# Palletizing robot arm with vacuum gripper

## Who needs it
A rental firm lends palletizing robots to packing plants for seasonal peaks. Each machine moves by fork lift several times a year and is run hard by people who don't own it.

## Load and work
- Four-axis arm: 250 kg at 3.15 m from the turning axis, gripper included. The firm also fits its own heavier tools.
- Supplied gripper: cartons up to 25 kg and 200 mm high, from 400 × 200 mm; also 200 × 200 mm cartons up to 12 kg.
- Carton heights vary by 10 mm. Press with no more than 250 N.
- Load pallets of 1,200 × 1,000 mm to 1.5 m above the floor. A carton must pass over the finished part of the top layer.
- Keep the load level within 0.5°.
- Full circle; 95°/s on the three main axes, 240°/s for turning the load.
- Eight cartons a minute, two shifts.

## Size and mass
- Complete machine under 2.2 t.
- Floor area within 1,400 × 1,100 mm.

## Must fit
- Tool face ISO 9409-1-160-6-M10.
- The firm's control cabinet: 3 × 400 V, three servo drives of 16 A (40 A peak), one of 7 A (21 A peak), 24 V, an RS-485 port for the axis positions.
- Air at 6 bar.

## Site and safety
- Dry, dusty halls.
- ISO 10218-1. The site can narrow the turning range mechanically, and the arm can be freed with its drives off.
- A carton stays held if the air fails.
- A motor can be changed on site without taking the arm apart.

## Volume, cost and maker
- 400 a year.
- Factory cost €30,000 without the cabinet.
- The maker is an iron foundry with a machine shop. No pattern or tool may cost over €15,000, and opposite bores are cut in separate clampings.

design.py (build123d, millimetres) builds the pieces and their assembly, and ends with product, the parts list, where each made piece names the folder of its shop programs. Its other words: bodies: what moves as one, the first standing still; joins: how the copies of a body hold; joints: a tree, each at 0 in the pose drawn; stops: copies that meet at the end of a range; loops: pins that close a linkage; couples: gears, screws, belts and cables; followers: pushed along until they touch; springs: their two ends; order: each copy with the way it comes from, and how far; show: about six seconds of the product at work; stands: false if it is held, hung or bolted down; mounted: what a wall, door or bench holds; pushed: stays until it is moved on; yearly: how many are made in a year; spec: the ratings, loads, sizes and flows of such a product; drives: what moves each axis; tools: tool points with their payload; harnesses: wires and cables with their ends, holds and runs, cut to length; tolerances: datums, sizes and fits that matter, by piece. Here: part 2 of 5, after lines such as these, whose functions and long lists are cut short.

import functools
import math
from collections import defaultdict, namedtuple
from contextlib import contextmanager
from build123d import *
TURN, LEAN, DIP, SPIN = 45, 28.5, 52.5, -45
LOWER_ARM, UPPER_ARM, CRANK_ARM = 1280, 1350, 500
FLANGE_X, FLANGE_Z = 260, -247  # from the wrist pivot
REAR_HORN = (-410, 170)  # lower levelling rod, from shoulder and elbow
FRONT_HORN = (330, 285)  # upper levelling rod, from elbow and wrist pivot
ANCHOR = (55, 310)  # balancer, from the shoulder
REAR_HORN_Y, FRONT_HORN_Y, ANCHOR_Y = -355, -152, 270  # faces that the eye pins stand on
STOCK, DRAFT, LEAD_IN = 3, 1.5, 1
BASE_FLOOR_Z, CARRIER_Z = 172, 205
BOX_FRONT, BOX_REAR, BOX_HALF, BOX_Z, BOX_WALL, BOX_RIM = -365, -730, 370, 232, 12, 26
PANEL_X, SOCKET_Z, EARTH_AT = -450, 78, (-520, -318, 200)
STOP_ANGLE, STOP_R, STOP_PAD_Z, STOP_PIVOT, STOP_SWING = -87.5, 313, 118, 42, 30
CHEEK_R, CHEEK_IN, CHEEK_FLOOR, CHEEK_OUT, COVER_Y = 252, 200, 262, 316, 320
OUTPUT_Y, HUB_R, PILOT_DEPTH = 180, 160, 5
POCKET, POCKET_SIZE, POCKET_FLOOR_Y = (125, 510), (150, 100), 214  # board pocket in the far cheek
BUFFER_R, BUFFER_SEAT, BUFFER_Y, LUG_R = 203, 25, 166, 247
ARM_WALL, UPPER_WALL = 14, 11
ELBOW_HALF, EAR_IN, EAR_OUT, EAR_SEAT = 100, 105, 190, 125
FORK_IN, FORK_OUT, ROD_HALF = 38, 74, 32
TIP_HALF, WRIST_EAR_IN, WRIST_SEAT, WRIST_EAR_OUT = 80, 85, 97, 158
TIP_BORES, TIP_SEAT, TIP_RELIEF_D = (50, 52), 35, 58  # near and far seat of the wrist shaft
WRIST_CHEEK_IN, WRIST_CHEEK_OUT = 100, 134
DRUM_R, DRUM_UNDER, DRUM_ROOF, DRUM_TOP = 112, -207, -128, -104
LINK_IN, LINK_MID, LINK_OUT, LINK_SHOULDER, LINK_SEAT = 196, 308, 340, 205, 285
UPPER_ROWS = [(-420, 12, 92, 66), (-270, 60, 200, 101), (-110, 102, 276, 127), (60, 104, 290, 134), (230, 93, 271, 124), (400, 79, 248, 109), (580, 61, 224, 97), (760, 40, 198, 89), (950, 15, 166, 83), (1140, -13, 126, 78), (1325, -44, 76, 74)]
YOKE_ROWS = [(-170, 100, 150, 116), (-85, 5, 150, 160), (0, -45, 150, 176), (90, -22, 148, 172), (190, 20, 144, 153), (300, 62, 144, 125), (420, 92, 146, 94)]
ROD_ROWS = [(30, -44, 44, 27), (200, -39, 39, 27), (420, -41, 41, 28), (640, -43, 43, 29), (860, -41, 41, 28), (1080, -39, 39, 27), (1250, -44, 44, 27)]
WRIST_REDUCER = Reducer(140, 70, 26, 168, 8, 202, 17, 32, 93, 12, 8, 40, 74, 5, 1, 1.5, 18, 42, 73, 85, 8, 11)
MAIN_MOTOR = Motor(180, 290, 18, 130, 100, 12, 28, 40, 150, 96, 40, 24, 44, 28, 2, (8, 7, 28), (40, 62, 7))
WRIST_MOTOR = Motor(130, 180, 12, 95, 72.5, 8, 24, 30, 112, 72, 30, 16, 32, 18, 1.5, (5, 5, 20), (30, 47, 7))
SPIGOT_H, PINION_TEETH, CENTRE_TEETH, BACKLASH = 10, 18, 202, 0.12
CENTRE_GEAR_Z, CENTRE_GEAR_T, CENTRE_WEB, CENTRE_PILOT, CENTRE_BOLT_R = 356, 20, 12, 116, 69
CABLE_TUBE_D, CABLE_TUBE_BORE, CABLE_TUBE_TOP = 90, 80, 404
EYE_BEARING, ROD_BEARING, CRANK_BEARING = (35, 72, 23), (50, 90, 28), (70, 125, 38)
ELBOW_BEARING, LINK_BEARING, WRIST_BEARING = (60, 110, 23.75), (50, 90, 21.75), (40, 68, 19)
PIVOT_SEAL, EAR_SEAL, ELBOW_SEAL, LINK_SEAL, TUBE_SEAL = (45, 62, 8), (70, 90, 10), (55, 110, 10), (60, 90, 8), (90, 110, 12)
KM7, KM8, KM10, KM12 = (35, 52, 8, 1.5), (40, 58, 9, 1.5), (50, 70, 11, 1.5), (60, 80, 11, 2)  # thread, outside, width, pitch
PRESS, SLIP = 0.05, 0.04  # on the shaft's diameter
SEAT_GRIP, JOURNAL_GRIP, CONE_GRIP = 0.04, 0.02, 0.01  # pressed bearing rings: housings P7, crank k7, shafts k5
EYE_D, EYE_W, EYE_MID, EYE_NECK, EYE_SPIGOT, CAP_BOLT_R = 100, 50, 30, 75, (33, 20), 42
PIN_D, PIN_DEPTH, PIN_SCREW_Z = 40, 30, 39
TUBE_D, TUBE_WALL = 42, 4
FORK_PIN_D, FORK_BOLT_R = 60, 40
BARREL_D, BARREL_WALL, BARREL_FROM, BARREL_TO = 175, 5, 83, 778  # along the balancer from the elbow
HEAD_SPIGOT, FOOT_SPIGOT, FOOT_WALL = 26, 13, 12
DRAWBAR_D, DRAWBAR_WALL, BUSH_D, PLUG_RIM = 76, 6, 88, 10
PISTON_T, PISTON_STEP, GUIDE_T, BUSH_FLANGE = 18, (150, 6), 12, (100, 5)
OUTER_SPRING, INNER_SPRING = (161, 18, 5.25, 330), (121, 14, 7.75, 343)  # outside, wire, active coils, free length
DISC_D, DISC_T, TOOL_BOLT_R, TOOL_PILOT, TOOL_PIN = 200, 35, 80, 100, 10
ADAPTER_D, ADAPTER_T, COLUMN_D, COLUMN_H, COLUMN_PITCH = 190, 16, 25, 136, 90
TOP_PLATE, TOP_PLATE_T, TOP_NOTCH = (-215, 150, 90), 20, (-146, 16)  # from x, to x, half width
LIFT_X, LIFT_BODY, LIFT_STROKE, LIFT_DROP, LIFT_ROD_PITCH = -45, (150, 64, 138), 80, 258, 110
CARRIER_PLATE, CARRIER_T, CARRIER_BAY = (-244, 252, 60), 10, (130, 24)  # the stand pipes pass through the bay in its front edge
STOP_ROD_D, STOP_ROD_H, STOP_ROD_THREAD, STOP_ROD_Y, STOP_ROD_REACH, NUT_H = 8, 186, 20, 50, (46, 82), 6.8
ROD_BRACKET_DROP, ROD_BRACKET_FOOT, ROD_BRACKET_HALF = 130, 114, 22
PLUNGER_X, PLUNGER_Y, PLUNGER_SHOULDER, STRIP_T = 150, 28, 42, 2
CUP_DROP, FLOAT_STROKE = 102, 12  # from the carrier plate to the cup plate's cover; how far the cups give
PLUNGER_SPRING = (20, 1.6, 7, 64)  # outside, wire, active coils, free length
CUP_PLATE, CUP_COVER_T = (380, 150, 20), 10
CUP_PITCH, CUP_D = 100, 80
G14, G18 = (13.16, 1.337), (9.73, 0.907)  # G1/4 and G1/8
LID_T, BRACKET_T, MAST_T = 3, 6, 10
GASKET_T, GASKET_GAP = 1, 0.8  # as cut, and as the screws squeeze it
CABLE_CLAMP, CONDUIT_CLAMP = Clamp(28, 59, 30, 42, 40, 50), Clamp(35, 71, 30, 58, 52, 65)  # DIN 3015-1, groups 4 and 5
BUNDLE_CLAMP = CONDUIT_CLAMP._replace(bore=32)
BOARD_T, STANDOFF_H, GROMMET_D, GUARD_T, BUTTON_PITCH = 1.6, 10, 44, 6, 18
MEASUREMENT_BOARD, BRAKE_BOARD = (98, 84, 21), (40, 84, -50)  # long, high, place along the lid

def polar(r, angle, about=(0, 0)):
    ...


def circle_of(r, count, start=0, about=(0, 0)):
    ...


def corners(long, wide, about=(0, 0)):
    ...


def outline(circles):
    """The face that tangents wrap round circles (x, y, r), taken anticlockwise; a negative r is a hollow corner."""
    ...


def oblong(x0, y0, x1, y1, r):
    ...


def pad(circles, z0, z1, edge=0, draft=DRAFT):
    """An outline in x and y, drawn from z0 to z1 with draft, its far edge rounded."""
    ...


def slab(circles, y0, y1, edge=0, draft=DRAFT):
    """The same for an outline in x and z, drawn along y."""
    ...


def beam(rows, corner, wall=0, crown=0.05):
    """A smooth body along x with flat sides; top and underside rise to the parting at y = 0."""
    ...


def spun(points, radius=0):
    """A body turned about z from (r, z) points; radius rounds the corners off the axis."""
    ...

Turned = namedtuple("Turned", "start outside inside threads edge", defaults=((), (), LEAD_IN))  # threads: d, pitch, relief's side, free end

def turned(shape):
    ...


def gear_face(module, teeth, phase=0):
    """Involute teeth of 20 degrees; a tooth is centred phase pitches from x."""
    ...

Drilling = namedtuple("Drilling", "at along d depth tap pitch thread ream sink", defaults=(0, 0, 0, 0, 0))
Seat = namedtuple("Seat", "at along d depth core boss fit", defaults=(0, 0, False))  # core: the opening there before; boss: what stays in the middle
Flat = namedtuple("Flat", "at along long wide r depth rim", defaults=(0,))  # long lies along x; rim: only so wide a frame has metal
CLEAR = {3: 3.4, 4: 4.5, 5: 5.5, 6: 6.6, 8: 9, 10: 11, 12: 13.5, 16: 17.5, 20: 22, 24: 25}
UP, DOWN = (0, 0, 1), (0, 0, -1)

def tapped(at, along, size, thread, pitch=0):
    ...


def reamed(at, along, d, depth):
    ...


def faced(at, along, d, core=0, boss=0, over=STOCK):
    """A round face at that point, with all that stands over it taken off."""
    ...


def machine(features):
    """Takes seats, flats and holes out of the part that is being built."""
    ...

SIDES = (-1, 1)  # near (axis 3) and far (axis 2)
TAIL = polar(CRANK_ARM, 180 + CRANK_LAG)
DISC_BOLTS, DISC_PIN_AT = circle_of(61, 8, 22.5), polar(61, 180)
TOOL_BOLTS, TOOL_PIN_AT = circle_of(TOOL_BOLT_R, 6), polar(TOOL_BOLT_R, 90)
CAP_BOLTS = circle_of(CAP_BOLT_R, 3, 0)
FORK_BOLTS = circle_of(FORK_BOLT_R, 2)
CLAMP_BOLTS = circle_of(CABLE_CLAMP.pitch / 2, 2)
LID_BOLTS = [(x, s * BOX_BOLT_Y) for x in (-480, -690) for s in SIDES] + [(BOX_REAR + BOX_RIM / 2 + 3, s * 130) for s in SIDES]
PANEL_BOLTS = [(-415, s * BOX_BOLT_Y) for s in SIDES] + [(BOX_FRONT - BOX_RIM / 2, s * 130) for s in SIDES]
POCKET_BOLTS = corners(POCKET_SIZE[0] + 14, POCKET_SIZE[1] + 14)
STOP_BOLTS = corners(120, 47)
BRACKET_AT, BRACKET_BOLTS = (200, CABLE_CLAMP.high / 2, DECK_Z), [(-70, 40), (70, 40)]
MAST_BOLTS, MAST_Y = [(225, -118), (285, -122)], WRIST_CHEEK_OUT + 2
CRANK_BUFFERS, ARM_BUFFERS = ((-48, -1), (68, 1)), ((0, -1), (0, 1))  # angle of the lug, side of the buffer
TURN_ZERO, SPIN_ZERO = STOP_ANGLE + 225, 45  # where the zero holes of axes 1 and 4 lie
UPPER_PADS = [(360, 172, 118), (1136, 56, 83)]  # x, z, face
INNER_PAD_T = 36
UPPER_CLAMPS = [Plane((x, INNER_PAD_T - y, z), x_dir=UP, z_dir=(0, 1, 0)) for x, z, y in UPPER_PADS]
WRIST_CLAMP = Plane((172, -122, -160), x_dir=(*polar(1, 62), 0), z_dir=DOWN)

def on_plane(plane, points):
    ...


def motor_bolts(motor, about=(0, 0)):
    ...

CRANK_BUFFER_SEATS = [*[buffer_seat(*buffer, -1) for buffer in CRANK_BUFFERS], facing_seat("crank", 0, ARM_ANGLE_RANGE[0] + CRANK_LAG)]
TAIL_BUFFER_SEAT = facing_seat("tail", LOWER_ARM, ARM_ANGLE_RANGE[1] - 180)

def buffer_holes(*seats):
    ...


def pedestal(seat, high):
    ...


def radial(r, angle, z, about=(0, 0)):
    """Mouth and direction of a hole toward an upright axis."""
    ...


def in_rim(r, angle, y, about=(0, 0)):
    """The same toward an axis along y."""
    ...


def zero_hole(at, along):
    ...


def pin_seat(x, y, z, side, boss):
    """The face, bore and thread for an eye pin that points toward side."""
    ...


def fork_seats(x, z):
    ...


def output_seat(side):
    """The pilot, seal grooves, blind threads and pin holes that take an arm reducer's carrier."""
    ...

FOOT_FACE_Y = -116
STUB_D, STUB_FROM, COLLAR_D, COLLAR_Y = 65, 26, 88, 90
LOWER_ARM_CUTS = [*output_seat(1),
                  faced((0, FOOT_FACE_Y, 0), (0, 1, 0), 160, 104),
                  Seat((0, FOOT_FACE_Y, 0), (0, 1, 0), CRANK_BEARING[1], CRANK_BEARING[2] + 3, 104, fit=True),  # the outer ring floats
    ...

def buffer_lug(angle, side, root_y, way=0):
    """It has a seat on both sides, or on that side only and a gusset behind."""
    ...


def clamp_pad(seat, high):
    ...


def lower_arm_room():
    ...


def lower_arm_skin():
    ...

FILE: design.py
def lower_arm_casting():
    with BuildPart() as arm:
        add(lower_arm_skin())
        add(lower_arm_room(), mode=Mode.SUBTRACT)
        add(slab([(0, 0, 56)], -60, -130, draft=0), mode=Mode.SUBTRACT)
        add(slab([(0, 0, 85)], 60, 200, draft=0), mode=Mode.SUBTRACT)
        add(slab([(LOWER_ARM, 0, STUB_D / 2 - STOCK)], -EAR_SEAT, EAR_SEAT, draft=0), mode=Mode.SUBTRACT)
        add(slab([(-12, 0, 128)], 80, 126, 10, 12), mode=Mode.SUBTRACT)
    return arm.part


def make_lower_arm():
    with BuildPart() as arm:
        add(lower_arm_casting())
        machine(LOWER_ARM_CUTS)
    return arm.part


# ---- Crank: x runs from the shoulder to the rod's pin, z away from the lower arm

CRANK_IN, CRANK_WEB_Y, JOURNAL_Y = -122, -146, FOOT_FACE_Y + 2
JOURNAL_SHOULDER_D = 80  # it backs the inner ring and clears the seal
CRANK_BRIDGE, BRIDGE_HOLLOW = [(268, 66, 38), (365, 70, 38)], (292, 58, 21)
CRANK_EAR = [(268, 66, 40), (CRANK_ARM, 0, 78), (365, 70, 40)]
CRANK_CUTS = [*output_seat(-1), *fork_seats(CRANK_ARM, 0),
              faced((0, JOURNAL_Y + CRANK_BEARING[2] + 2, 0), (0, -1, 0), 104),
              faced((0, JOURNAL_Y, 0), (0, -1, 0), 126, boss=CRANK_BEARING[0] + JOURNAL_GRIP, over=CRANK_BEARING[2] + 2),
              *buffer_holes(*CRANK_BUFFER_SEATS), zero_hole(*in_rim(LUG_R, CRANK_BUFFERS[0][0], -BUFFER_Y))]


def crank_casting():
    with BuildPart() as crank:
        add(slab([(0, 0, HUB_R + 2), (335, 58, 58)], CRANK_IN, -172, 12))
        add(slab([(0, 0, HUB_R)], -150, -OUTPUT_Y - PILOT_DEPTH - STOCK))
        add(slab(CRANK_BRIDGE[:1] + [(345, 68, 38)], CRANK_IN - 6, FORK_IN + 6, draft=0))
        for s in SIDES:
            add(slab(CRANK_EAR, s * FORK_IN, s * (FORK_OUT - 4), 10))
            add(slab([(CRANK_ARM, 0, 58)], s * (FORK_OUT - 8), s * (FORK_OUT + STOCK)))
        add(slab([(0, 0, JOURNAL_SHOULDER_D / 2)], CRANK_IN - 4, JOURNAL_Y + CRANK_BEARING[2] + 2 + STOCK))
        for angle, way in CRANK_BUFFERS:
            add(buffer_lug(angle, -1, CRANK_IN, way))
        add(pedestal(CRANK_BUFFER_SEATS[-1], 85))
        add(slab([(0, 0, 90)], -OUTPUT_Y - 10, CRANK_WEB_Y, 10, 8), mode=Mode.SUBTRACT)
        add(slab([BRIDGE_HOLLOW], -CHEEK_IN, FORK_OUT, draft=0), mode=Mode.SUBTRACT)
    return crank.part


def make_crank():
    with BuildPart() as crank:
        add(crank_casting())
        machine(CRANK_CUTS)
    return crank.part


# ---- Parallel rod

PARALLEL_ROD_CUTS = [cut for x in (0, LOWER_ARM) for cut in (
    *[faced((x, s * ROD_HALF, 0), (0, -s, 0), 130, 74) for s in SIDES],
    Seat((x, ROD_HALF, 0), (0, -1, 0), ROD_BEARING[1] - SEAT_GRIP, ROD_HALF + ROD_BEARING[2] / 2, 74, fit=True))]


def parallel_rod_casting():
    with BuildPart() as rod:
        add(beam(ROD_ROWS, 10, crown=0.1))
        for s in SIDES:
            add(slab([(150, 0, 24), (LOWER_ARM - 150, 0, 24)], s * ROD_HALF, s * 12, 6, 15), mode=Mode.SUBTRACT)
            with Locations((0, 0, 0), (LOWER_ARM, 0, 0)):
                add(slab([(0, 0, 62)], 0, s * (ROD_HALF + STOCK)))
        with Locations((0, 0, 0), (LOWER_ARM, 0, 0)):
            Cylinder(40, 100, rotation=(90, 0, 0), mode=Mode.SUBTRACT)
    return rod.part


def make_parallel_rod():
    with BuildPart() as rod:
        add(parallel_rod_casting())
        machine(PARALLEL_ROD_CUTS)
    return rod.part


# ---- Upper arm: x runs from the elbow to the wrist pivot

UPPER_SLOTS = [[(35, 205, 27), (172, 190, 27)], [(436, 165, 27), (625, 142, 27)]]
SLOT_FACES, SLOT_FLARE = [(132, 2), (100, 3.6)], 11  # the arm's side at each slot: half width, slope
ELBOW_WINDOW, WRIST_WINDOW = [(-275, 0, 70), (110, 0, 92)], [(1205, 0, 42), (1248, 0, 42)]
UPPER_ARM_CUTS = [*[cut for s, tip_bore in zip(SIDES, TIP_BORES) for cut in (
                      faced((0, s * EAR_OUT, 0), (0, -s, 0), 176, 80),
                      Seat((0, s * EAR_OUT, 0), (0, -s, 0), ELBOW_BEARING[1] - SEAT_GRIP, EAR_OUT - EAR_SEAT, 80, fit=True),
                      Seat((0, s * EAR_SEAT, 0), (0, -s, 0), EAR_SEAL[1], EAR_SEAT - EAR_IN + 2, 80, fit=True),
                      faced((UPPER_ARM, s * TIP_HALF, 0), (0, -s, 0), 126),
                      Seat((UPPER_ARM, s * TIP_HALF, 0), (0, -s, 0), tip_bore, TIP_SEAT + 2, 30, fit=True))],
                  *fork_seats(*TAIL), *buffer_holes(TAIL_BUFFER_SEAT),
                  *[Drilling((x + v, -y, z + u), (0, 1, 0), CLEAR[6], INNER_PAD_T + 1) for x, z, y in UPPER_PADS for u, v in CLAMP_BOLTS]]


@functools.cache
def upper_arm_room():
    rows = [(-385, 24, 117, 74), *UPPER_ROWS[1:-1], (1298, -39, 84, 75)]
    with BuildPart() as room:
        add(beam(rows, 24, UPPER_WALL))
        add(pad(ELBOW_WINDOW, 12, 135, draft=0))
        add(pad(WRIST_WINDOW, -70, 12, draft=0))
        for slot, (half, slope) in zip(UPPER_SLOTS, SLOT_FACES):
            add(slab(slot, -150, 150, draft=0))
            middle = (slot[0][0] + slot[1][0]) / 2
            for s in SIDES:
                add(Pos(middle, s * half, 0) * Rot(0, 0, -s * slope) * slab([(x - middle, z, r + SLOT_FLARE) for x, z, r in slot], s * 2, -s * 5, draft=60))
        for seat in UPPER_CLAMPS:
            add(clamp_pad(seat, 34), mode=Mode.SUBTRACT)
    return room.part


@functools.cache
def upper_arm_skin():
    with BuildPart() as arm:
        add(beam(YOKE_ROWS, 22))
        add(pad([(-300, 0, EAR_IN), (255, 0, EAR_IN), (480, 0, 40), (255, 0, EAR_IN)], -100, 200, draft=0), mode=Mode.SUBTRACT)  # the lower arm folds in here
        for s in SIDES:  # the ears' shoulders slope, to pass the levelling rod
            with BuildSketch(Plane.YZ):
                Polygon((s * 122, 160), (s * 200, 60), (s * 200, 160), align=None)
            extrude(amount=500, both=True, mode=Mode.SUBTRACT)
        add(beam(UPPER_ROWS, 24))
        for s in SIDES:
            add(slab([(0, 0, 86)], s * (EAR_IN - 1), s * (EAR_OUT + STOCK), 6))
            add(slab([(UPPER_ARM, 0, 62)], 0, s * (TIP_HALF + STOCK)))
            add(slab([(UPPER_ARM - 45, 52, 24), (UPPER_ARM - 40, -20, 24), (UPPER_ARM, 0, 58)], 0, s * (TIP_HALF - 10), 14))
            add(slab([(*TAIL, 72), (-365, 75, 42)], s * FORK_IN, s * (FORK_OUT - 4), 10))
            add(slab([(*TAIL, 58)], s * (FORK_OUT - 8), s * (FORK_OUT + STOCK)))
        for x, z, y in UPPER_PADS:
            add(clamp_pad(Plane((x, -y, z), x_dir=UP, z_dir=(0, -1, 0)), 10))
        add(pedestal(TAIL_BUFFER_SEAT, 80))
    return arm.part


def upper_arm_casting():
    with BuildPart() as arm:
        add(upper_arm_skin())
        add(upper_arm_room(), mode=Mode.SUBTRACT)
        for x, r, long in ((0, EAR_SEAL[1] / 2 - STOCK, 500), (UPPER_ARM, TIP_BORES[0] / 2 - STOCK, 500), (UPPER_ARM, TIP_RELIEF_D / 2, 2 * (TIP_HALF - TIP_SEAT))):
            with Locations((x, 0, 0)):
                Cylinder(r, long, rotation=(90, 0, 0), mode=Mode.SUBTRACT)
    return arm.part


def make_upper_arm():
    with BuildPart() as arm:
        add(upper_arm_casting())
        machine(UPPER_ARM_CUTS)
    return arm.part


# ---- Triangular link on the elbow line

LINK_FRONT_Y = FRONT_HORN_Y - 2 * EYE_MID
LINK_RIB_T, LINK_RIB_Y = 26, LINK_FRONT_Y - 10  # the rib braces the overhung front pin against the hub, clear of the upper rod
LINK_CUTS = [faced((0, -LINK_IN, 0), (0, -1, 0), 170, 72), faced((0, -LINK_OUT, 0), (0, 1, 0), 136, 72),
             Seat((0, -LINK_IN, 0), (0, -1, 0), LINK_BEARING[1] - SEAT_GRIP, LINK_SHOULDER + LINK_BEARING[2] - LINK_IN, 72, fit=True),
             Seat((0, -LINK_OUT, 0), (0, 1, 0), LINK_BEARING[1] - SEAT_GRIP, LINK_OUT - LINK_SEAT, 72, fit=True),
             *pin_seat(REAR_HORN[0], REAR_HORN_Y, REAR_HORN[1], -1, 76), *pin_seat(FRONT_HORN[0], LINK_FRONT_Y, FRONT_HORN[1], 1, 76)]


def link_casting():
    with BuildPart() as link:
        for s in SIDES:
            add(slab([(0, 0, 62), (*FRONT_HORN, 54), (*REAR_HORN, 56), (-265, -90, -200)], -LINK_MID, s * 16 - LINK_MID, 6, 3))
        for s in SIDES:
            add(slab([(-270, 182, 22), (0, 128, 30), (205, 258, 22)], s * 17 - LINK_MID, s * 6 - LINK_MID, 4, 10), mode=Mode.SUBTRACT)
        add(slab([(0, 0, 70)], -LINK_MID, STOCK - LINK_IN))
        add(slab([(0, 0, 70)], -LINK_MID, -LINK_OUT - STOCK, draft=10))
        add(slab([(*REAR_HORN, 42)], -LINK_MID, REAR_HORN_Y - STOCK, draft=4))
        add(slab([(*FRONT_HORN, 44)], -LINK_MID, LINK_FRONT_Y + STOCK, draft=4))
        add(slab([(0, 0, LINK_RIB_T / 2), (*FRONT_HORN, LINK_RIB_T / 2)], -LINK_MID, LINK_RIB_Y, 5, 2))
        fillet(link.edges(Select.LAST).filter_by(GeomType.LINE).group_by(Axis.Y)[0], 8)
        add(slab([(0, 0, 39)], -180, -360, draft=0), mode=Mode.SUBTRACT)
    return link.part


def make_triangular_link():
    with BuildPart() as link:
        add(link_casting())
        machine(LINK_CUTS)
    return link.part


# ---- Wrist housing, about its pivot

WRIST_UNDERSIDE = [(0, 0, 57), (172, -122, 36), (292, -128, 30)]
WRIST_NEAR = [*WRIST_UNDERSIDE, (*FRONT_HORN, 46), (98, 62, -44)]
WRIST_FAR = [*WRIST_UNDERSIDE, (296, -100, 26), (200, 20, -90)]
WRIST_OUTPUT_Z = FLANGE_Z + DISC_T - PILOT_DEPTH
WRIST_CASE_Z = WRIST_OUTPUT_Z + WRIST_REDUCER.flange_to
GREASE_PORTS = circle_of(76, 2, 0, (FLANGE_X, 0))  # inlet and vent of axis 4
WRIST_CUTS = [*[cut for s in SIDES for cut in (
                  faced((0, s * WRIST_EAR_OUT, 0), (0, -s, 0), 114, 50),
                  Seat((0, s * WRIST_EAR_OUT, 0), (0, -s, 0), WRIST_BEARING[1] - SEAT_GRIP, WRIST_EAR_OUT - WRIST_SEAT, 50, fit=True),
                  Seat((0, s * WRIST_SEAT, 0), (0, -s, 0), PIVOT_SEAL[1], WRIST_SEAT - WRIST_EAR_IN + 1, 50, fit=True))],
              *pin_seat(FRONT_HORN[0], FRONT_HORN_Y, FRONT_HORN[1], -1, 70),
              *[faced((x, MAST_Y, z), (0, -1, 0), 36) for x, z in MAST_BOLTS],
              faced((FLANGE_X, 0, DRUM_UNDER), UP, 2 * DRUM_R + 4, 156),
              Seat((FLANGE_X, 0, DRUM_UNDER), UP, WRIST_REDUCER.flange + 2, WRIST_CASE_Z - DRUM_UNDER, 156),
              Seat((FLANGE_X, 0, WRIST_CASE_Z), UP, WRIST_REDUCER.case, 42, 156, fit=True),
              Flat((FLANGE_X, 0, DRUM_TOP + STOCK), DOWN, WRIST_MOTOR.square + 8, WRIST_MOTOR.square + 8, 12, STOCK),
              Seat((FLANGE_X, 0, DRUM_TOP), DOWN, WRIST_MOTOR.spigot, DRUM_TOP - DRUM_ROOF + 1, 84, fit=True),
              *[tapped((*p, WRIST_CASE_Z), UP, 8, 18) for p in circle_of(WRIST_REDUCER.screw_r, WRIST_REDUCER.screws, 0, (FLANGE_X, 0))],
              *[tapped((*p, DRUM_TOP), DOWN, 8, 16) for p in motor_bolts(WRIST_MOTOR, (FLANGE_X, 0))],
              *[tapped((*p, DRUM_TOP - 3), DOWN, 10, 14)._replace(depth=DRUM_TOP - DRUM_ROOF) for p in GREASE_PORTS],
              *[tapped((x, MAST_Y, z), (0, -1, 0), 8, 17) for x, z in MAST_BOLTS],
              *[tapped(*hole, 6, 15) for hole in on_plane(WRIST_CLAMP, CLAMP_BOLTS)], zero_hole(*radial(DRUM_R, SPIN_ZERO, -172, (FLANGE_X, 0)))]


def wrist_casting():
    with BuildPart() as wrist:
        for s, cheek in zip(SIDES, (WRIST_NEAR, WRIST_FAR)):
            add(slab(cheek, s * WRIST_CHEEK_IN, s * WRIST_CHEEK_OUT, 12))
            add(slab([(0, 0, 54)], s * WRIST_EAR_IN, s * (WRIST_EAR_OUT + STOCK), 6))
        add(slab([(192, -95, 20), (262, -97, 20), (298, 172, 20), (192, -8, 20)], -WRIST_CHEEK_OUT - 1, 9 - WRIST_CHEEK_OUT, 4, 35), mode=Mode.SUBTRACT)
        add(slab([(88, -84, 11), (172, -128, 26), (296, -134, 20), (296, -127, 18), (178, -78, -30)], -WRIST_CHEEK_IN - 5, WRIST_CHEEK_IN + 5, draft=0))
        add(slab([(*FRONT_HORN, 34)], 6 - WRIST_CHEEK_OUT, FRONT_HORN_Y - STOCK))
        with Locations([(x, 0, z) for x, z in MAST_BOLTS]):
            add(slab([(0, 0, 15)], MAST_Y - 6, MAST_Y + STOCK))
        add(clamp_pad(WRIST_CLAMP, 26))
        with Locations((FLANGE_X, 0)):
            add(pad([(0, 0, DRUM_R)], DRUM_UNDER - STOCK, DRUM_TOP - 3, 6, 0))
            add(pad(oblong(-66, -66, 66, 66, 12), DRUM_TOP - 8, DRUM_TOP + STOCK))
            add(pad([(0, 0, WRIST_REDUCER.case / 2 - STOCK)], DRUM_UNDER - 10, DRUM_ROOF, 2, 0), mode=Mode.SUBTRACT)
            add(pad([(0, 0, WRIST_MOTOR.spigot / 2 - STOCK)], DRUM_ROOF - 5, 0, draft=0), mode=Mode.SUBTRACT)
        Cylinder(PIVOT_SEAL[1] / 2 - STOCK, 400, rotation=(90, 0, 0), mode=Mode.SUBTRACT)
    return wrist.part


def make_wrist_housing():
    with BuildPart() as wrist:
        add(wrist_casting())
        machine(WRIST_CUTS)
    return wrist.part


# ---- Rod eye: its neck lies along x, its cap toward +z

EYE_CUTS = [faced((0, 0, EYE_W / 2), DOWN, EYE_D + 6, 48), faced((0, 0, -EYE_W / 2), UP, EYE_D + 6, 48),
            Seat((0, 0, EYE_W / 2), DOWN, EYE_BEARING[1], (EYE_W + EYE_BEARING[2]) / 2, 48, fit=True),
            Seat((0, 0, -EYE_BEARING[2] / 2), DOWN, PIVOT_SEAL[1], (EYE_W - EYE_BEARING[2]) / 2 + 0.5, 48, fit=True),
            *[tapped((*p, EYE_W / 2), DOWN, 5, 13) for p in CAP_BOLTS]]


def rod_eye_casting():
    with BuildPart() as eye:
        for s in SIDES:
            add(pad([(0, 0, EYE_D / 2 + 0.5)], 0, s * (EYE_W / 2 + STOCK)))
        add(Rot(0, 90, 0) * spun([(0, 30), (24.5, 30), (24, 50), (TUBE_D / 2, EYE_NECK - 8), (TUBE_D / 2, EYE_NECK), (EYE_SPIGOT[0] / 2, EYE_NECK), (EYE_SPIGOT[0] / 2, EYE_NECK + EYE_SPIGOT[1] - 2), (0, EYE_NECK + EYE_SPIGOT[1])]))
        for s in SIDES:
            add(pad([(0, 0, PIVOT_SEAL[1] / 2 - STOCK)], s * (EYE_W / 2 + STOCK), 0, draft=3), mode=Mode.SUBTRACT)
    return eye.part


def make_rod_eye():
    with BuildPart() as eye:
        add(rod_eye_casting())
        machine(EYE_CUTS)
    return eye.part


# ---- Turned pieces: steps of (diameter, up to z)

EYE_SEAT = EYE_MID - EYE_BEARING[2] / 2
ELBOW_NUT, LINK_NUT, WRIST_NUT = EAR_SEAT + ELBOW_BEARING[2], LINK_SEAT + LINK_BEARING[2], WRIST_SEAT + WRIST_BEARING[2]


def eye_journal(face):
    """Seal land, bearing seat and lock nut thread of a rod eye whose pin stands on z = face."""
    nut = face + EYE_SEAT + EYE_BEARING[2]
    return [(PIVOT_SEAL[0], face + EYE_SEAT), (EYE_BEARING[0], nut + 10.5)], (KM7[0], KM7[3], nut - 0.5, nut + 10.5)


# One M24 screw draws the two elbow shafts' collars onto the lower arm with 280 kN; they stay shut to 4.9 kN m, without the help of their pressed pilots
STUB = [(STUB_D + PRESS, COLLAR_Y), (COLLAR_D, ELBOW_HALF + 3), (EAR_SEAL[0], EAR_SEAT - 3), (ELBOW_BEARING[0] + CONE_GRIP, ELBOW_NUT + 14.25)]
STUB_THREAD, LINK_END, SPACER_Y = (KM12[0], KM12[3], ELBOW_NUT - 0.75, ELBOW_NUT + 14.25), LINK_NUT + 14.25, EAR_OUT + 2
LINK_SHAFT = Turned(STUB_FROM, [*STUB, (ELBOW_SEAL[0], SPACER_Y), (LINK_BEARING[0] + CONE_GRIP, LINK_END)], [(CLEAR[24], LINK_END)], [STUB_THREAD, (KM10[0], KM10[3], LINK_NUT - 0.75, LINK_END)], 0.5)
LINK_SPACER = Turned(SPACER_Y, [(LINK_SEAL[0], LINK_SHOULDER)], [(LINK_BEARING[0] + 0.05, LINK_SHOULDER)], edge=0.5)  # the inner cone's abutment, and the seal's land
BALANCER_SHAFT = Turned(STUB_FROM, [*STUB, (ELBOW_SEAL[0], ANCHOR_Y), *eye_journal(ANCHOR_Y)[0]], threads=[STUB_THREAD, eye_journal(ANCHOR_Y)[1]], edge=0.5)
BALANCER_SHAFT_HOLES = [tapped((0, 0, STUB_FROM), UP, 24, 40)]
# An M12 screw through each eye pin holds its collar down with 70 kN; it stays shut to 750 N m, and the balancer asks 560
PIN_STEPS, PIN_THREAD = eye_journal(0)
EYE_PIN = Turned(-PIN_DEPTH, [(PIN_D + PRESS, 0), (54, 4), *PIN_STEPS], [(CLEAR[12], PIN_SCREW_Z), (20, PIN_THREAD[3])], [PIN_THREAD], 0.5)
# The wrist shaft steps up to a collar: its seal land passes both seats freely, and it is drawn home by its own thread over the last 35 mm
WRIST_SHAFT = Turned(-WRIST_NUT - 12, [(WRIST_BEARING[0] + CONE_GRIP, 1 - WRIST_SEAT), (PIVOT_SEAL[0], -TIP_HALF), (TIP_BORES[0] + PRESS, TIP_HALF - TIP_SEAT), (TIP_BORES[1] + PRESS, TIP_HALF),
                                       (60, TIP_HALF + 4), (PIVOT_SEAL[0], WRIST_SEAT - 1), (WRIST_BEARING[0] + CONE_GRIP, WRIST_NUT + 12)],
                     threads=[(KM8[0], KM8[3], s * (WRIST_NUT - 0.5), s * (WRIST_NUT + 12)) for s in SIDES])
FORK_FLANGE, SLEEVE_SEAT = 8, 57
FORK_PIN = Turned(13 - SLEEVE_SEAT, [(ROD_BEARING[0], ROD_BEARING[2] / 2), (FORK_PIN_D - SLIP, FORK_OUT), (100, FORK_OUT + FORK_FLANGE)])
FORK_PIN_HOLES = [*[Drilling((*p, FORK_OUT + FORK_FLANGE), DOWN, CLEAR[8], FORK_FLANGE + 1) for p in FORK_BOLTS],
                  tapped((0, 0, FORK_PIN.start), UP, 16, 26), tapped((0, 0, FORK_OUT + FORK_FLANGE), DOWN, 20, 24)]  # the second takes a puller
FORK_SLEEVE = Turned(ROD_BEARING[2] / 2, [(FORK_PIN_D - SLIP, FORK_OUT)], [(ROD_BEARING[0] + SLIP, SLEEVE_SEAT - 11), (CLEAR[16], SLEEVE_SEAT), (28, FORK_OUT)])
CAP_FACE = EYE_W / 2 + 5
EYE_CAP = Turned(EYE_BEARING[2] / 2, [(EYE_BEARING[1] - 0.1, EYE_W / 2 + 0.2), (96, CAP_FACE), (58, CAP_FACE + 8)], [(62, EYE_W / 2), (0, CAP_FACE + 8)])
EYE_CAP_HOLES = [*[Drilling((*p, CAP_FACE), DOWN, CLEAR[5], 6) for p in CAP_BOLTS], tapped((0, 0, CAP_FACE + 8), DOWN, 10, 16)]
LINK_CAP = Turned(-12, [(LINK_BEARING[1] + PRESS, 0), (118, 12)], [(80, 8), (0, 12)])
WRIST_CAP = Turned(-16, [(WRIST_BEARING[1] + PRESS, 0), (86, 12)], [(60, 6), (0, 12)])
ROD_RING = Turned(ROD_BEARING[2] / 2, [(ROD_BEARING[1] + PRESS, ROD_HALF)], [(80, ROD_HALF)])
CABLE_TUBE = Turned(BASE_FLOOR_Z + 8, [(CABLE_TUBE_D + 0.08, CARRIER_Z), (CABLE_TUBE_D + 4, CARRIER_Z + 60), (CABLE_TUBE_D, CABLE_TUBE_TOP)], [(CABLE_TUBE_BORE, CABLE_TUBE_TOP)])
TUBE_LINER = Turned(-24, [(CABLE_TUBE_BORE + 0.1, 0), (CABLE_TUBE_D - 4, 8)], [(64, 8)], edge=2)  # the harness bends over these, clear of the tube's mouths
TOOL_DISC = Turned(0, [(DISC_D, DISC_T)], [(TOOL_PILOT, 8), (0, DISC_T - PILOT_DEPTH), (WRIST_REDUCER.carrier, DISC_T)])
DISC_SINK = 12
TOOL_DISC_HOLES = [*[Seat((*p, 0), UP, 17, DISC_SINK) for p in DISC_BOLTS], *[Drilling((*p, DISC_SINK), UP, CLEAR[10], 19) for p in DISC_BOLTS],
                   *[tapped((*p, 0), UP, 10, 18) for p in TOOL_BOLTS], reamed((*TOOL_PIN_AT, 0), UP, TOOL_PIN, 15)]
DISC_RIM_SCREWS = [tapped(*radial(DISC_D / 2, a, 20), 8, 13) for a in (-75, 195)]
DISC_JIG_HOLES = [*DISC_RIM_SCREWS, zero_hole(*radial(DISC_D / 2, SPIN_ZERO, 20)), reamed((*DISC_PIN_AT, DISC_T - PILOT_DEPTH), DOWN, 10, 13)]
BARREL_BORE, DRAWBAR_BORE, EYE_SOCKET = BARREL_D - 2 * BARREL_WALL, DRAWBAR_D - 2 * DRAWBAR_WALL, EYE_SPIGOT[0] + 1

BALANCER_HEAD = Turned(EYE_NECK, [(BARREL_D, BARREL_FROM), (BARREL_BORE - 0.5, BARREL_FROM + HEAD_SPIGOT)], [(EYE_SOCKET, BARREL_FROM + HEAD_SPIGOT)])
HEAD_SCREW_AT, HEAD_SCREW_ANGLES = BARREL_FROM + HEAD_SPIGOT / 2 + 2, range(30, 360, 60)
HEAD_HOLES = [tapped(*radial(BARREL_BORE / 2 - 0.25, a, HEAD_SCREW_AT), 10, 19) for a in HEAD_SCREW_ANGLES]
BARREL_HOLES = [Drilling(*radial(BARREL_D / 2, a, HEAD_SCREW_AT), 10.5, BARREL_WALL + 1) for a in HEAD_SCREW_ANGLES]
SPRING_FLOOR = BARREL_TO - FOOT_SPIGOT
BALANCER_FOOT = Turned(SPRING_FLOOR, [(BARREL_BORE - 0.5, BARREL_TO), (BARREL_D, BARREL_TO + FOOT_WALL)], [(BUSH_FLANGE[0] + 0.5, SPRING_FLOOR + BUSH_FLANGE[1]), (BUSH_D, BARREL_TO + FOOT_WALL)], edge=2)
BUSH_TO = BARREL_TO + FOOT_WALL + 24
GUIDE_BUSH = Turned(SPRING_FLOOR + 0.2, [(BUSH_FLANGE[0], SPRING_FLOOR + BUSH_FLANGE[1]), (BUSH_D + 0.1, BUSH_TO)], [(DRAWBAR_D + 0.4, BUSH_TO)])  # the inner spring shuts its flange in
DRAWBAR_PLUG = Turned(-30, [(DRAWBAR_BORE - 0.5, 0), (DRAWBAR_D - 1, PLUG_RIM)])
PLUG_HOLES = [tapped((0, 0, PLUG_RIM), DOWN, 20, 45)]
DRAWBAR_END = Turned(-14, [(DRAWBAR_BORE - 0.5, 0), (DRAWBAR_D, PLUG_RIM)], [(EYE_SOCKET, PLUG_RIM)])
PISTON = Turned(0, [(BARREL_BORE - 4, PISTON_STEP[1]), (PISTON_STEP[0] + 0.1, PISTON_T)], [(CLEAR[20], PISTON_T - 3), (DRAWBAR_D - 0.8, PISTON_T)])
PISTON_RING = Turned(PISTON_STEP[1], [(BARREL_BORE - 1, PISTON_T - 0.2)], [(PISTON_STEP[0], PISTON_T - 0.2)])  # runs in the barrel; the outer spring shuts it in
SPRING_GUIDE = Turned(-35, [(91, -GUIDE_T / 2), (BARREL_BORE - 5, GUIDE_T / 2), (91, 35)], [(DRAWBAR_D + 0.4, 35)], edge=2)
ADAPTER = Turned(-ADAPTER_T, [(ADAPTER_D, 0), (TOOL_PILOT - 0.1, 6)], [(40, 6)])
COLUMNS = corners(COLUMN_PITCH, COLUMN_PITCH)
ADAPTER_SINK = 9
ADAPTER_HOLES = [*[Seat((*p, 0), DOWN, 15, ADAPTER_SINK) for p in COLUMNS], *[Drilling((*p, -ADAPTER_SINK), DOWN, CLEAR[8], 8) for p in COLUMNS],
                 *[Drilling((*p, 0), DOWN, CLEAR[10], ADAPTER_T + 1) for p in TOOL_BOLTS], reamed((*TOOL_PIN_AT, 0), DOWN, TOOL_PIN + 0.1, 11)]
COLUMN = Turned(0, [(COLUMN_D, COLUMN_H)])
COLUMN_HOLES = [tapped((0, 0, 0), UP, 8, 21), tapped((0, 0, COLUMN_H), DOWN, 8, 21)]
Bush = namedtuple("Bush", "bore seat length flange flange_t")
PLUNGER_BUSH, STOP_ROD_BUSH = Bush(12, 16, CARRIER_T - 0.5, 22, 10), Bush(STOP_ROD_D + 0.5, 12, BRACKET_T + 7, 18, 3)
# A plunger's foot carries the tie strip, its middle guides the spring and ends the stroke, and its stem slides in the bush
PLUNGER_D, PLUNGER_TOP, PLUNGER_WASHER = 15, CUP_DROP + CARRIER_T, (24, 8.4, 2)
PLUNGER = Turned(0, [(20, PLUNGER_SHOULDER), (PLUNGER_D, CUP_DROP - PLUNGER_BUSH.flange_t - FLOAT_STROKE), (PLUNGER_BUSH.bore - 0.3, PLUNGER_TOP)], edge=0.5)
PLUNGER_HOLES = [tapped((0, 0, 0), UP, 8, 19), tapped((0, 0, PLUNGER_TOP), DOWN, 8, 17)]
PLUNGER_FLATS = [Flat((0, s * 10, 22), (0, -s, 0), 30, 14, 5, 1.5) for s in SIDES]  # 17 across
PLUNGER_SPRING_FITTED = CUP_DROP - PLUNGER_BUSH.flange_t - PLUNGER_SHOULDER - STRIP_T


def flanged(bush):
    return Turned(-bush.length, [(bush.seat + 0.1, 0), (bush.flange, bush.flange_t)], [(bush.bore, bush.flange_t)], edge=0.5)


def lathe_piece(shape, holes=()):
    with BuildPart() as piece:
        add(turned(shape))
        if holes:
            machine(holes)
    return piece.part


def make_eye_pin():
    return lathe_piece(EYE_PIN)


def make_link_shaft():
    return lathe_piece(LINK_SHAFT)


def make_link_spacer():
    return lathe_piece(LINK_SPACER)


def make_balancer_shaft():
    return lathe_piece(BALANCER_SHAFT, BALANCER_SHAFT_HOLES)


def make_wrist_shaft():
    return lathe_piece(WRIST_SHAFT)


def make_fork_pin():
    return lathe_piece(FORK_PIN, FORK_PIN_HOLES)


def make_fork_sleeve():
    return lathe_piece(FORK_SLEEVE)


def make_eye_cap():
    return lathe_piece(EYE_CAP, EYE_CAP_HOLES)


def make_link_cap():
    return lathe_piece(LINK_CAP)


def make_wrist_cap():
    return lathe_piece(WRIST_CAP)


def make_rod_bearing_retainer():
    return lathe_piece(ROD_RING)


def make_cable_tube():
    return lathe_piece(CABLE_TUBE)


def make_cable_tube_liner():
    return lathe_piece(TUBE_LINER)


def make_tool_flange():
    return lathe_piece(TOOL_DISC, TOOL_DISC_HOLES + DISC_JIG_HOLES)


def make_balancer_head():
    return lathe_piece(BALANCER_HEAD, HEAD_HOLES)


def make_balancer_end_wall():
    return lathe_piece(BALANCER_FOOT)


def make_guide_bush():
    return lathe_piece(GUIDE_BUSH)


def make_drawbar_plug():
    return lathe_piece(DRAWBAR_PLUG, PLUG_HOLES)


def make_drawbar_end():
    return lathe_piece(DRAWBAR_END)


def make_spring_piston():
    return lathe_piece(PISTON)


def make_piston_guide_ring():
    return lathe_piece(PISTON_RING)


def make_spring_guide():
    return lathe_piece(SPRING_GUIDE)


def make_gripper_adapter():
    return lathe_piece(ADAPTER, ADAPTER_HOLES)


def make_gripper_column():
    return lathe_piece(COLUMN, COLUMN_HOLES)


def make_plunger():
    return lathe_piece(PLUNGER, PLUNGER_HOLES + PLUNGER_FLATS)


def make_plunger_bush():
    return lathe_piece(flanged(PLUNGER_BUSH))


def make_stop_rod_bush():
    return lathe_piece(flanged(STOP_ROD_BUSH))


def make_stop_rod():
    """Two at each end steady the carrier plate in the top plate's brackets; their nuts land on the bushes and end the lift's downward stroke."""
    return lathe_piece(Turned(0, [(STOP_ROD_D, STOP_ROD_H)], edge=0.5))


# ---- Gears. A pinion's shoulder lies on z = 0, its shank points into the motor

def pinion_blank(motor):
    return Turned(-motor.face, [(motor.module * (PINION_TEETH + 2), 0), (motor.shank, motor.shank_length)], [(CLEAR[pinion_screw(motor)], motor.shank_length)], edge=0.5)


def pinion_screw(motor):
    return round(motor.shank / 3)


def key_place(motor):
    """The floor of the keyseat, to DIN 6885."""
    return Plane((0, motor.shank / 2 - (motor.key[1] + 1) / 2, motor.shank_length / 2), x_dir=UP, z_dir=(0, 1, 0))


def key_body(motor):
    wide, high, long = motor.key
    return pad([(s * (long - wide) / 2, 0, wide / 2) for s in SIDES], 0, high, draft=0)


def pinion(motor):
    with BuildPart() as gear:
        extrude(gear_face(motor.module, PINION_TEETH), motor.face, dir=DOWN)
        Cylinder(motor.shank / 2, motor.shank_length, align=(Align.CENTER, Align.CENTER, Align.MIN))
        add(turned(pinion_blank(motor)), mode=Mode.INTERSECT)
        add(key_place(motor) * key_body(motor), mode=Mode.SUBTRACT)
    return gear.part


def make_pinion():
    return pinion(MAIN_MOTOR)


def make_wrist_pinion():
    return pinion(WRIST_MOTOR)


CENTRE_GEAR_CUTS = [Seat((0, 0, CENTRE_GEAR_T), DOWN, 170, CENTRE_GEAR_T - CENTRE_WEB, 100), Seat((0, 0, CENTRE_WEB), DOWN, CENTRE_PILOT, CENTRE_WEB + 0.5, 100, fit=True),
                    *[Drilling((*p, CENTRE_WEB), DOWN, CLEAR[8], CENTRE_WEB + 1) for p in circle_of(CENTRE_BOLT_R, 6)],
                    *[Drilling((*p, CENTRE_GEAR_T), DOWN, 7, CENTRE_GEAR_T + 1) for p in circle_of(140, 4, 45)]]


def make_centre_gear():
    with BuildPart() as gear:
        extrude(gear_face(MAIN_MOTOR.module, CENTRE_TEETH), CENTRE_GEAR_T, dir=UP)
        machine(CENTRE_GEAR_CUTS)
    return gear.part


# ---- Sawn tubes and springs, along z

ELBOW_AT = polar(LOWER_ARM, 90 - LEAN)
BALANCER_SPAN = math.dist(ELBOW_AT, ANCHOR)
DRAWBAR_LENGTH = 735
DRAWBAR_TO = BALANCER_SPAN - EYE_NECK - PLUG_RIM
PISTON_FACE = DRAWBAR_TO - DRAWBAR_LENGTH - PLUG_RIM + 3
SPRING_FITTED = (SPRING_FLOOR - PISTON_FACE - GUIDE_T) / 2


def tube(d, wall, z0, z1, holes=()):
    with BuildPart() as piece:
        with BuildSketch(Plane.XY.offset(z0)):
            Circle(d / 2)
            Circle(d / 2 - wall, mode=Mode.SUBTRACT)
        extrude(amount=z1 - z0)
        if holes:
            machine(holes)
    return piece.part


def make_lower_levelling_tube():
    return tube(TUBE_D, TUBE_WALL, EYE_NECK, LOWER_ARM - EYE_NECK)


def make_upper_levelling_tube():
    return tube(TUBE_D, TUBE_WALL, EYE_NECK, UPPER_ARM - EYE_NECK)


def make_balancer_barrel():
    return tube(BARREL_D, BARREL_WALL, BARREL_FROM, BARREL_TO, BARREL_HOLES)


def make_drawbar():
    return tube(DRAWBAR_D, DRAWBAR_WALL, -DRAWBAR_LENGTH, 0)


# At the end of axis 2 they see 690 MPa (EN 13906-1 allows 800), and they stay clear of solid while the buffer gives.
# The maker also grinds their ends, shot-peens and pre-sets them
def make_outer_spring():
    return tube(*OUTER_SPRING[:2], 0, SPRING_FITTED)


def make_inner_spring():
    return tube(*INNER_SPRING[:2], 0, SPRING_FITTED)


def make_plunger_spring():
    """The four press the cups onto the load with 85 to 145 N."""
    return tube(*PLUNGER_SPRING[:2], 0, PLUNGER_SPRING_FITTED)


# ---- Milled plates and blocks

def plate(x0, x1, half, thick, cuts, corner=6):
    with BuildPart() as piece:
        with BuildSketch():
            with Locations(((x0 + x1) / 2, 0)):
                RectangleRounded(x1 - x0, 2 * half, corner) if corner else Rectangle(x1 - x0, 2 * half)
        extrude(amount=thick)
        machine(cuts)
    return piece.part


def through(points, size, thick):
    return [Drilling((*p, thick), DOWN, CLEAR[size], thick + 1) for p in points]


def threaded(points, size, thick, pitch=0):
    return [tapped((*p, thick), DOWN, size, thick + 3, pitch) for p in points]


STOP_BLOCK, STOP_LEVER_T, STOP_PIN_D, STOP_FLOOR, WAVE_T = (150, 70, 70), 20, 20, 8, 2
STOP_PIN_LOCK = (0, 23)  # a screw here bears on the pin
STOP_BLOCK_CUTS = [Flat((0, 0, STOP_BLOCK[2]), DOWN, STOP_BLOCK[0] + 30, STOP_LEVER_T + 2 * WAVE_T - 1, 9, STOP_BLOCK[2] - STOP_FLOOR), *through(STOP_BOLTS, 12, STOP_BLOCK[2]),
                   reamed((0, -STOP_BLOCK[1] / 2, STOP_PIVOT), (0, 1, 0), STOP_PIN_D, STOP_BLOCK[1] + 2), tapped((*STOP_PIN_LOCK, STOP_BLOCK[2]), DOWN, 8, 22)]


def make_stop_block():
    return plate(-STOP_BLOCK[0] / 2, STOP_BLOCK[0] / 2, STOP_BLOCK[1] / 2, STOP_BLOCK[2], STOP_BLOCK_CUTS, 0)


LIFT_BOLTS, LIFT_PLATE_BOLTS = corners(40, 44, (LIFT_X, 0)), corners(60, 36, (LIFT_X, 0))
UNITS = {"regulator": (92, -62), "main valve": (-166, -18), "hub": (112, 70)}  # where each stands on the top plate
UNIT_BOLTS = {"regulator": [(-12, 34), (12, 34)], "main valve": circle_of(25, 2, 90), "hub": circle_of(26, 2), "junction": circle_of(36, 2)}
EJECTOR_AT, EJECTOR_BOLTS = (-162, -54), [(-26, -12), (26, -12)]  # under it
TOP_FRONT = Plane((0, -TOP_PLATE[2], TOP_PLATE_T / 2), x_dir=(1, 0, 0), z_dir=(0, -1, 0))
LIFT_VALVE_X, LIFT_VALVE_BOLTS = -192, circle_of(10, 2)
CONDUIT_BRACKET_AT, CONDUIT_BRACKET_BOLTS = (TOP_PLATE[1] + 27, -50), [(-18, 45), (18, 45)]
ROD_BRACKET_SEATS = [Plane((x, STOP_ROD_Y, TOP_PLATE_T / 2), x_dir=(0, s, 0), z_dir=(s, 0, 0)) for s, x in zip(SIDES, (TOP_NOTCH[0], TOP_PLATE[1]))]
ROD_BRACKET_BOLTS = circle_of(10, 2)
# Seats of the clips: the screw stands on the origin, the lead runs along y at CLIP_REACH
CLIP_REACH, CLIP_WALL, CLIP_T, CLIP_BORES = 11, 2, 3, {"Hose clip": 8, "Cable clip": 4}
HOSE_CLIP = Plane((27, -TOP_PLATE[2], TOP_PLATE_T / 2), x_dir=UP, z_dir=(0, -1, 0))
END_CLIP = Plane((TOP_PLATE[1], 8, TOP_PLATE_T / 2), x_dir=(0, -1, 0), z_dir=(1, 0, 0))
CARRIER_CLIP = Plane((LIFT_X, 52, CARRIER_T), x_dir=(0, -1, 0), z_dir=UP)


def shifted(points, by):
    return [(by[0] + u, by[1] + v) for u, v in points]


def clip_hole(seat):
    return tapped(tuple(seat.origin), tuple(-seat.z_dir), 4, 12)


NOTCH_OVER = 14  # the cutter runs out past both edges
NOTCH_SIZE = TOP_NOTCH[0] - TOP_PLATE[0] + NOTCH_OVER, TOP_PLATE[2] - TOP_NOTCH[1] + NOTCH_OVER
TOP_PLATE_CUTS = [Flat((TOP_NOTCH[0] - NOTCH_SIZE[0] / 2, TOP_NOTCH[1] + NOTCH_SIZE[1] / 2, TOP_PLATE_T), DOWN, *NOTCH_SIZE, 7, TOP_PLATE_T + 0.5),
                  *through(COLUMNS + LIFT_BOLTS, 8, TOP_PLATE_T), *through(shifted(EJECTOR_BOLTS, EJECTOR_AT), 5, TOP_PLATE_T),
                  *threaded([p for unit, at in UNITS.items() for p in shifted(UNIT_BOLTS[unit], at)], 5, TOP_PLATE_T),
                  *threaded([(CONDUIT_BRACKET_AT[0] - v, CONDUIT_BRACKET_AT[1] + u) for u, v in CONDUIT_BRACKET_BOLTS], 8, TOP_PLATE_T),
                  *[tapped(*hole, 8, 17) for seat in ROD_BRACKET_SEATS for hole in on_plane(seat, ROD_BRACKET_BOLTS)],
                  *[tapped(*hole, 4, 12) for hole in on_plane(TOP_FRONT, shifted(LIFT_VALVE_BOLTS, (LIFT_VALVE_X, 0)))], clip_hole(HOSE_CLIP), clip_hole(END_CLIP)]
PLUNGERS = corners(2 * PLUNGER_X, 2 * PLUNGER_Y)
STOP_RODS = [tuple(seat.offset(reach).origin)[:2] for seat in ROD_BRACKET_SEATS for reach in STOP_ROD_REACH]
SENSOR_SEATS = [Plane((x, -CARRIER_PLATE[2], CARRIER_T / 2), x_dir=(1, 0, 0), z_dir=(0, -1, 0)) for x in (-138, 76)]
SENSOR_BOLTS, JUNCTION_AT = circle_of(10, 2), (106, 0)
CARRIER_CUTS = [*through(LIFT_PLATE_BOLTS, 8, CARRIER_T), *[reamed((*p, CARRIER_T), DOWN, PLUNGER_BUSH.seat, CARRIER_T + 2) for p in shifted(PLUNGERS, (LIFT_X, 0))],
                *threaded(STOP_RODS, STOP_ROD_D, CARRIER_T), *threaded(shifted(UNIT_BOLTS["junction"], JUNCTION_AT), 5, CARRIER_T),
                *[tapped(*hole, 4, 12) for seat in SENSOR_SEATS for hole in on_plane(seat, SENSOR_BOLTS)], clip_hole(CARRIER_CLIP)]
CUPS = [((i - 1.5) * CUP_PITCH, s * CUP_PITCH / 2) for i in range(4) for s in SIDES]
CUP_BOLTS = [(x, s * 62) for x in (-178, -100, 0, 100, 178) for s in SIDES]
CUP_PORTS, CHANNEL = [(s * CUP_PITCH / 2, -CUP_PITCH / 2) for s in SIDES], (16, 6)
CUP_PLATE_CUTS = [*[Flat((x, 0, CUP_PLATE[2]), DOWN, CHANNEL[0], CUP_PITCH + CHANNEL[0], 7, CHANNEL[1]) for x, y in CUPS if y > 0],  # two vacuum zones
                  *[Flat((s * CUP_PITCH, 0, CUP_PLATE[2]), DOWN, CUP_PITCH + 4, CHANNEL[0], 7, CHANNEL[1]) for s in SIDES],
                  *threaded(CUPS, G14[0], CUP_PLATE[2] - CHANNEL[1], G14[1]), *threaded(CUP_BOLTS, 6, CUP_PLATE[2])]
CUP_COVER_CUTS = [*through(CUP_BOLTS, 6, CUP_COVER_T), *threaded(CUP_PORTS, G14[0], CUP_COVER_T, G14[1]), *threaded(PLUNGERS, 8, CUP_COVER_T)]


def make_gripper_top_plate():
    return plate(*TOP_PLATE, TOP_PLATE_T, TOP_PLATE_CUTS, 0)


def make_carrier_plate():
    (x0, x1, half), (long, deep), r = CARRIER_PLATE, CARRIER_BAY, 6
    rim, left, right = oblong(x0, -half, x1, half, r), LIFT_X - long / 2, LIFT_X + long / 2
    bay = [(left - r, r - half, r), (left + r, deep - half - r, -r), (right - r, deep - half - r, -r), (right + r, r - half, r)]
    return sheet([rim[0], *bay, *rim[1:]], [], CARRIER_T, CARRIER_CUTS)


def make_cup_plate():
    return plate(-CUP_PLATE[0] / 2, CUP_PLATE[0] / 2, CUP_PLATE[1] / 2, CUP_PLATE[2], CUP_PLATE_CUTS, 0)


def make_cup_plate_cover():
    return plate(-CUP_PLATE[0] / 2, CUP_PLATE[0] / 2, CUP_PLATE[1] / 2, CUP_COVER_T, CUP_COVER_CUTS, 0)


# ---- Sheet pieces

def blank(circles, holes):
    """An outline with round holes, given as (diameter, places)."""
    with BuildSketch() as sketch:
        add(outline(circles))
        for d, places in holes:
            with Locations(places):
                Circle(d / 2, mode=Mode.SUBTRACT)
    return sketch.sketch


def sheet(circles, holes, thick, drilled=()):
    with BuildPart() as piece:
        extrude(blank(circles, holes), thick, dir=UP)
        if drilled:
            machine(drilled)
    return piece.part


Angle = namedtuple("Angle", "thick half foot foot_holes upright upright_holes drilled", defaults=((), ()))


def angle_bracket(angle):
    """A foot on z = 0 toward +y and an upright on y = 0, joined by a bend 2 x half long."""
    thick, half, foot, foot_holes, upright, upright_holes, drilled = angle
    inner = bend_radius(thick)
    outer = inner + thick
    with BuildPart() as piece:
        with BuildSketch(Plane.YZ):
            with Locations((outer, outer)):
                Circle(outer)
                Circle(inner, mode=Mode.SUBTRACT)
            Rectangle(outer, outer, align=Align.MIN, mode=Mode.INTERSECT)
            with Locations((outer, 0)):
                Rectangle(BEND_NECK, thick, align=Align.MIN)
            with Locations((0, outer)):
                Rectangle(thick, BEND_NECK, align=Align.MIN)
        extrude(amount=half, both=True)
        extrude(blank(foot, foot_holes), thick, dir=UP)
        extrude(Plane.XZ * blank(upright, upright_holes), thick, dir=(0, 1, 0))
        if drilled:
            machine(drilled)
    return piece.part


def bend_radius(thick):
    return 1.5 * thick


BEND_NECK = 12
GRIPS, GRIP_BOLTS = [(-605, -200), (-605, -60)], [(14, -12), (14, 12)]
GRIP_HOLES = [(x + u, y + v) for x, y in GRIPS for u, v in GRIP_BOLTS]
SOCKETS = {"motor 1": (-60, 20), "motor 2": (-20, 20), "motor 3": (20, 20), "motor 4": (60, 20), "signal": (-40, -20), "tool": (0, -20), "air": (40, -20)}  # y and z on the panel
SOCKET_HOLE, PANEL_DROP, PANEL_HALF = 20.4, BOX_Z + LID_T - SOCKET_Z, 110


def make_box_lid():
    return sheet(oblong(BOX_REAR, -BOX_HALF, PANEL_X - 1, BOX_HALF, 22), [(7, LID_BOLTS), (CLEAR[5], GRIP_HOLES)], LID_T)


SOCKET_PANEL = Angle(LID_T, PANEL_HALF, oblong(-BOX_HALF, 14, BOX_HALF, BOX_FRONT - PANEL_X, 8), [(7.5, [(y, x - PANEL_X) for x, y in PANEL_BOLTS])],
                     oblong(-PANEL_HALF, 10, PANEL_HALF, PANEL_DROP + 45, 8), [(SOCKET_HOLE, [(y, PANEL_DROP - z) for y, z in SOCKETS.values()])])


def make_socket_panel():
    return angle_bracket(SOCKET_PANEL)


def board_bolts(board):
    long, high, at = board
    return corners(long - 8, high - 8, (at, 0)) if long > 50 else circle_of(high / 2 - 4, 2, 90, (at, 0))


BUTTONS = [(BRAKE_BOARD[2], (k - 1.5) * BUTTON_PITCH) for k in range(4)]
POCKET_LID = oblong(-POCKET_SIZE[0] / 2 - 15, -POCKET_SIZE[1] / 2 - 15, POCKET_SIZE[0] / 2 + 15, POCKET_SIZE[1] / 2 + 15, 10)


def make_pocket_lid():
    return sheet(POCKET_LID, [(7, POCKET_BOLTS), (CLEAR[3], board_bolts(MEASUREMENT_BOARD) + board_bolts(BRAKE_BOARD)), (9, BUTTONS)], LID_T)


def make_button_guard():
    """Each button lies 4 mm down a hole of its own, where only a fingertip reaches it."""
    long, high, at = BRAKE_BOARD
    return sheet(oblong(at - 15, -high / 2 - 3, at + 15, high / 2 + 3, 5), [(14, BUTTONS)], GUARD_T, GUARD_HOLES)


GUARD_HOLES = through(board_bolts(BRAKE_BOARD), 3, GUARD_T)


def make_pocket_gasket():
    with BuildPart() as gasket:
        add(sheet(POCKET_LID, [(7, POCKET_BOLTS)], GASKET_T))
        with BuildSketch():
            RectangleRounded(*POCKET_SIZE, 14)
        extrude(amount=GASKET_T, mode=Mode.SUBTRACT)
    return gasket.part


def make_cup_plate_gasket():
    return sheet(oblong(-CUP_PLATE[0] / 2, -CUP_PLATE[1] / 2, CUP_PLATE[0] / 2, CUP_PLATE[1] / 2, 2), [(7, CUP_BOLTS), (14, CUP_PORTS)], GASKET_T)


TRUNK_CLAMP, RISING_CLAMP = (-75, 72), (85, 170)  # on the cable bracket: along and up
CABLE_BRACKET_HOLES = [tapped((x, 0, z), (0, 1, 0), 6, BRACKET_T + 2) for x, z in circle_of(BUNDLE_CLAMP.pitch / 2, 2, 90, TRUNK_CLAMP) + circle_of(CABLE_CLAMP.pitch / 2, 2, 0, RISING_CLAMP)]
CONDUIT_CLAMP_Z = 53
CONDUIT_BRACKET_HOLES = [tapped((x, 0, CONDUIT_CLAMP_Z), (0, 1, 0), 6, BRACKET_T + 2) for x, _ in circle_of(CONDUIT_CLAMP.pitch / 2, 2)]
MAST_CLAMP = (500, 150)
MAST_HOLES = threaded(circle_of(CONDUIT_CLAMP.pitch / 2, 2, 0, MAST_CLAMP), 6, MAST_T)
BRACKET_UPRIGHT = [(-88, 24, 8), (110, 24, 8), (110, 178, 8), (60, 178, 8), (60, 162, 8), (62, 130, -12), (62, 54, -12), (-42, 54, -12), (-62, 104, 8), (-88, 104, 8)]
CABLE_BRACKET = Angle(BRACKET_T, 96, oblong(-96, 16, 96, 58, 8), [(10, BRACKET_BOLTS)], BRACKET_UPRIGHT, drilled=CABLE_BRACKET_HOLES)
CONDUIT_ANGLE = Angle(BRACKET_T, 37, oblong(-37, 16, 37, 58, 6), [(10, CONDUIT_BRACKET_BOLTS)], oblong(-37, 16, 37, 70, 6), drilled=CONDUIT_BRACKET_HOLES)
ROD_BRACKET = Angle(BRACKET_T, ROD_BRACKET_HALF, oblong(-ROD_BRACKET_HALF, 16, ROD_BRACKET_HALF, ROD_BRACKET_FOOT, 6), [],
                    oblong(-ROD_BRACKET_HALF, 16, ROD_BRACKET_HALF, ROD_BRACKET_DROP + 2, 6), [(CLEAR[8], shifted(ROD_BRACKET_BOLTS, (0, ROD_BRACKET_DROP - TOP_PLATE_T / 2)))],
                    [reamed((0, reach, BRACKET_T), DOWN, STOP_ROD_BUSH.seat, BRACKET_T + 2) for reach in STOP_ROD_REACH])


def make_cable_bracket():
    return angle_bracket(CABLE_BRACKET)


def make_conduit_bracket():
    return angle_bracket(CONDUIT_ANGLE)


def make_stop_rod_bracket():
    return angle_bracket(ROD_BRACKET)


def make_conduit_mast():
    circles = [(*MAST_BOLTS[0], 22), (MAST_BOLTS[1][0] + 30, MAST_BOLTS[1][1] + 6, 30), (MAST_CLAMP[0] + 23, MAST_CLAMP[1], 18), (MAST_CLAMP[0] - 23, MAST_CLAMP[1], 18), (235, -50, -40)]
    return sheet(circles, [(CLEAR[8], MAST_BOLTS)], MAST_T, MAST_HOLES)


STOP_LEVER_HOLES = [Drilling((0, 0, STOP_LEVER_T), DOWN, STOP_PIN_D + 0.5, STOP_LEVER_T + 1)]
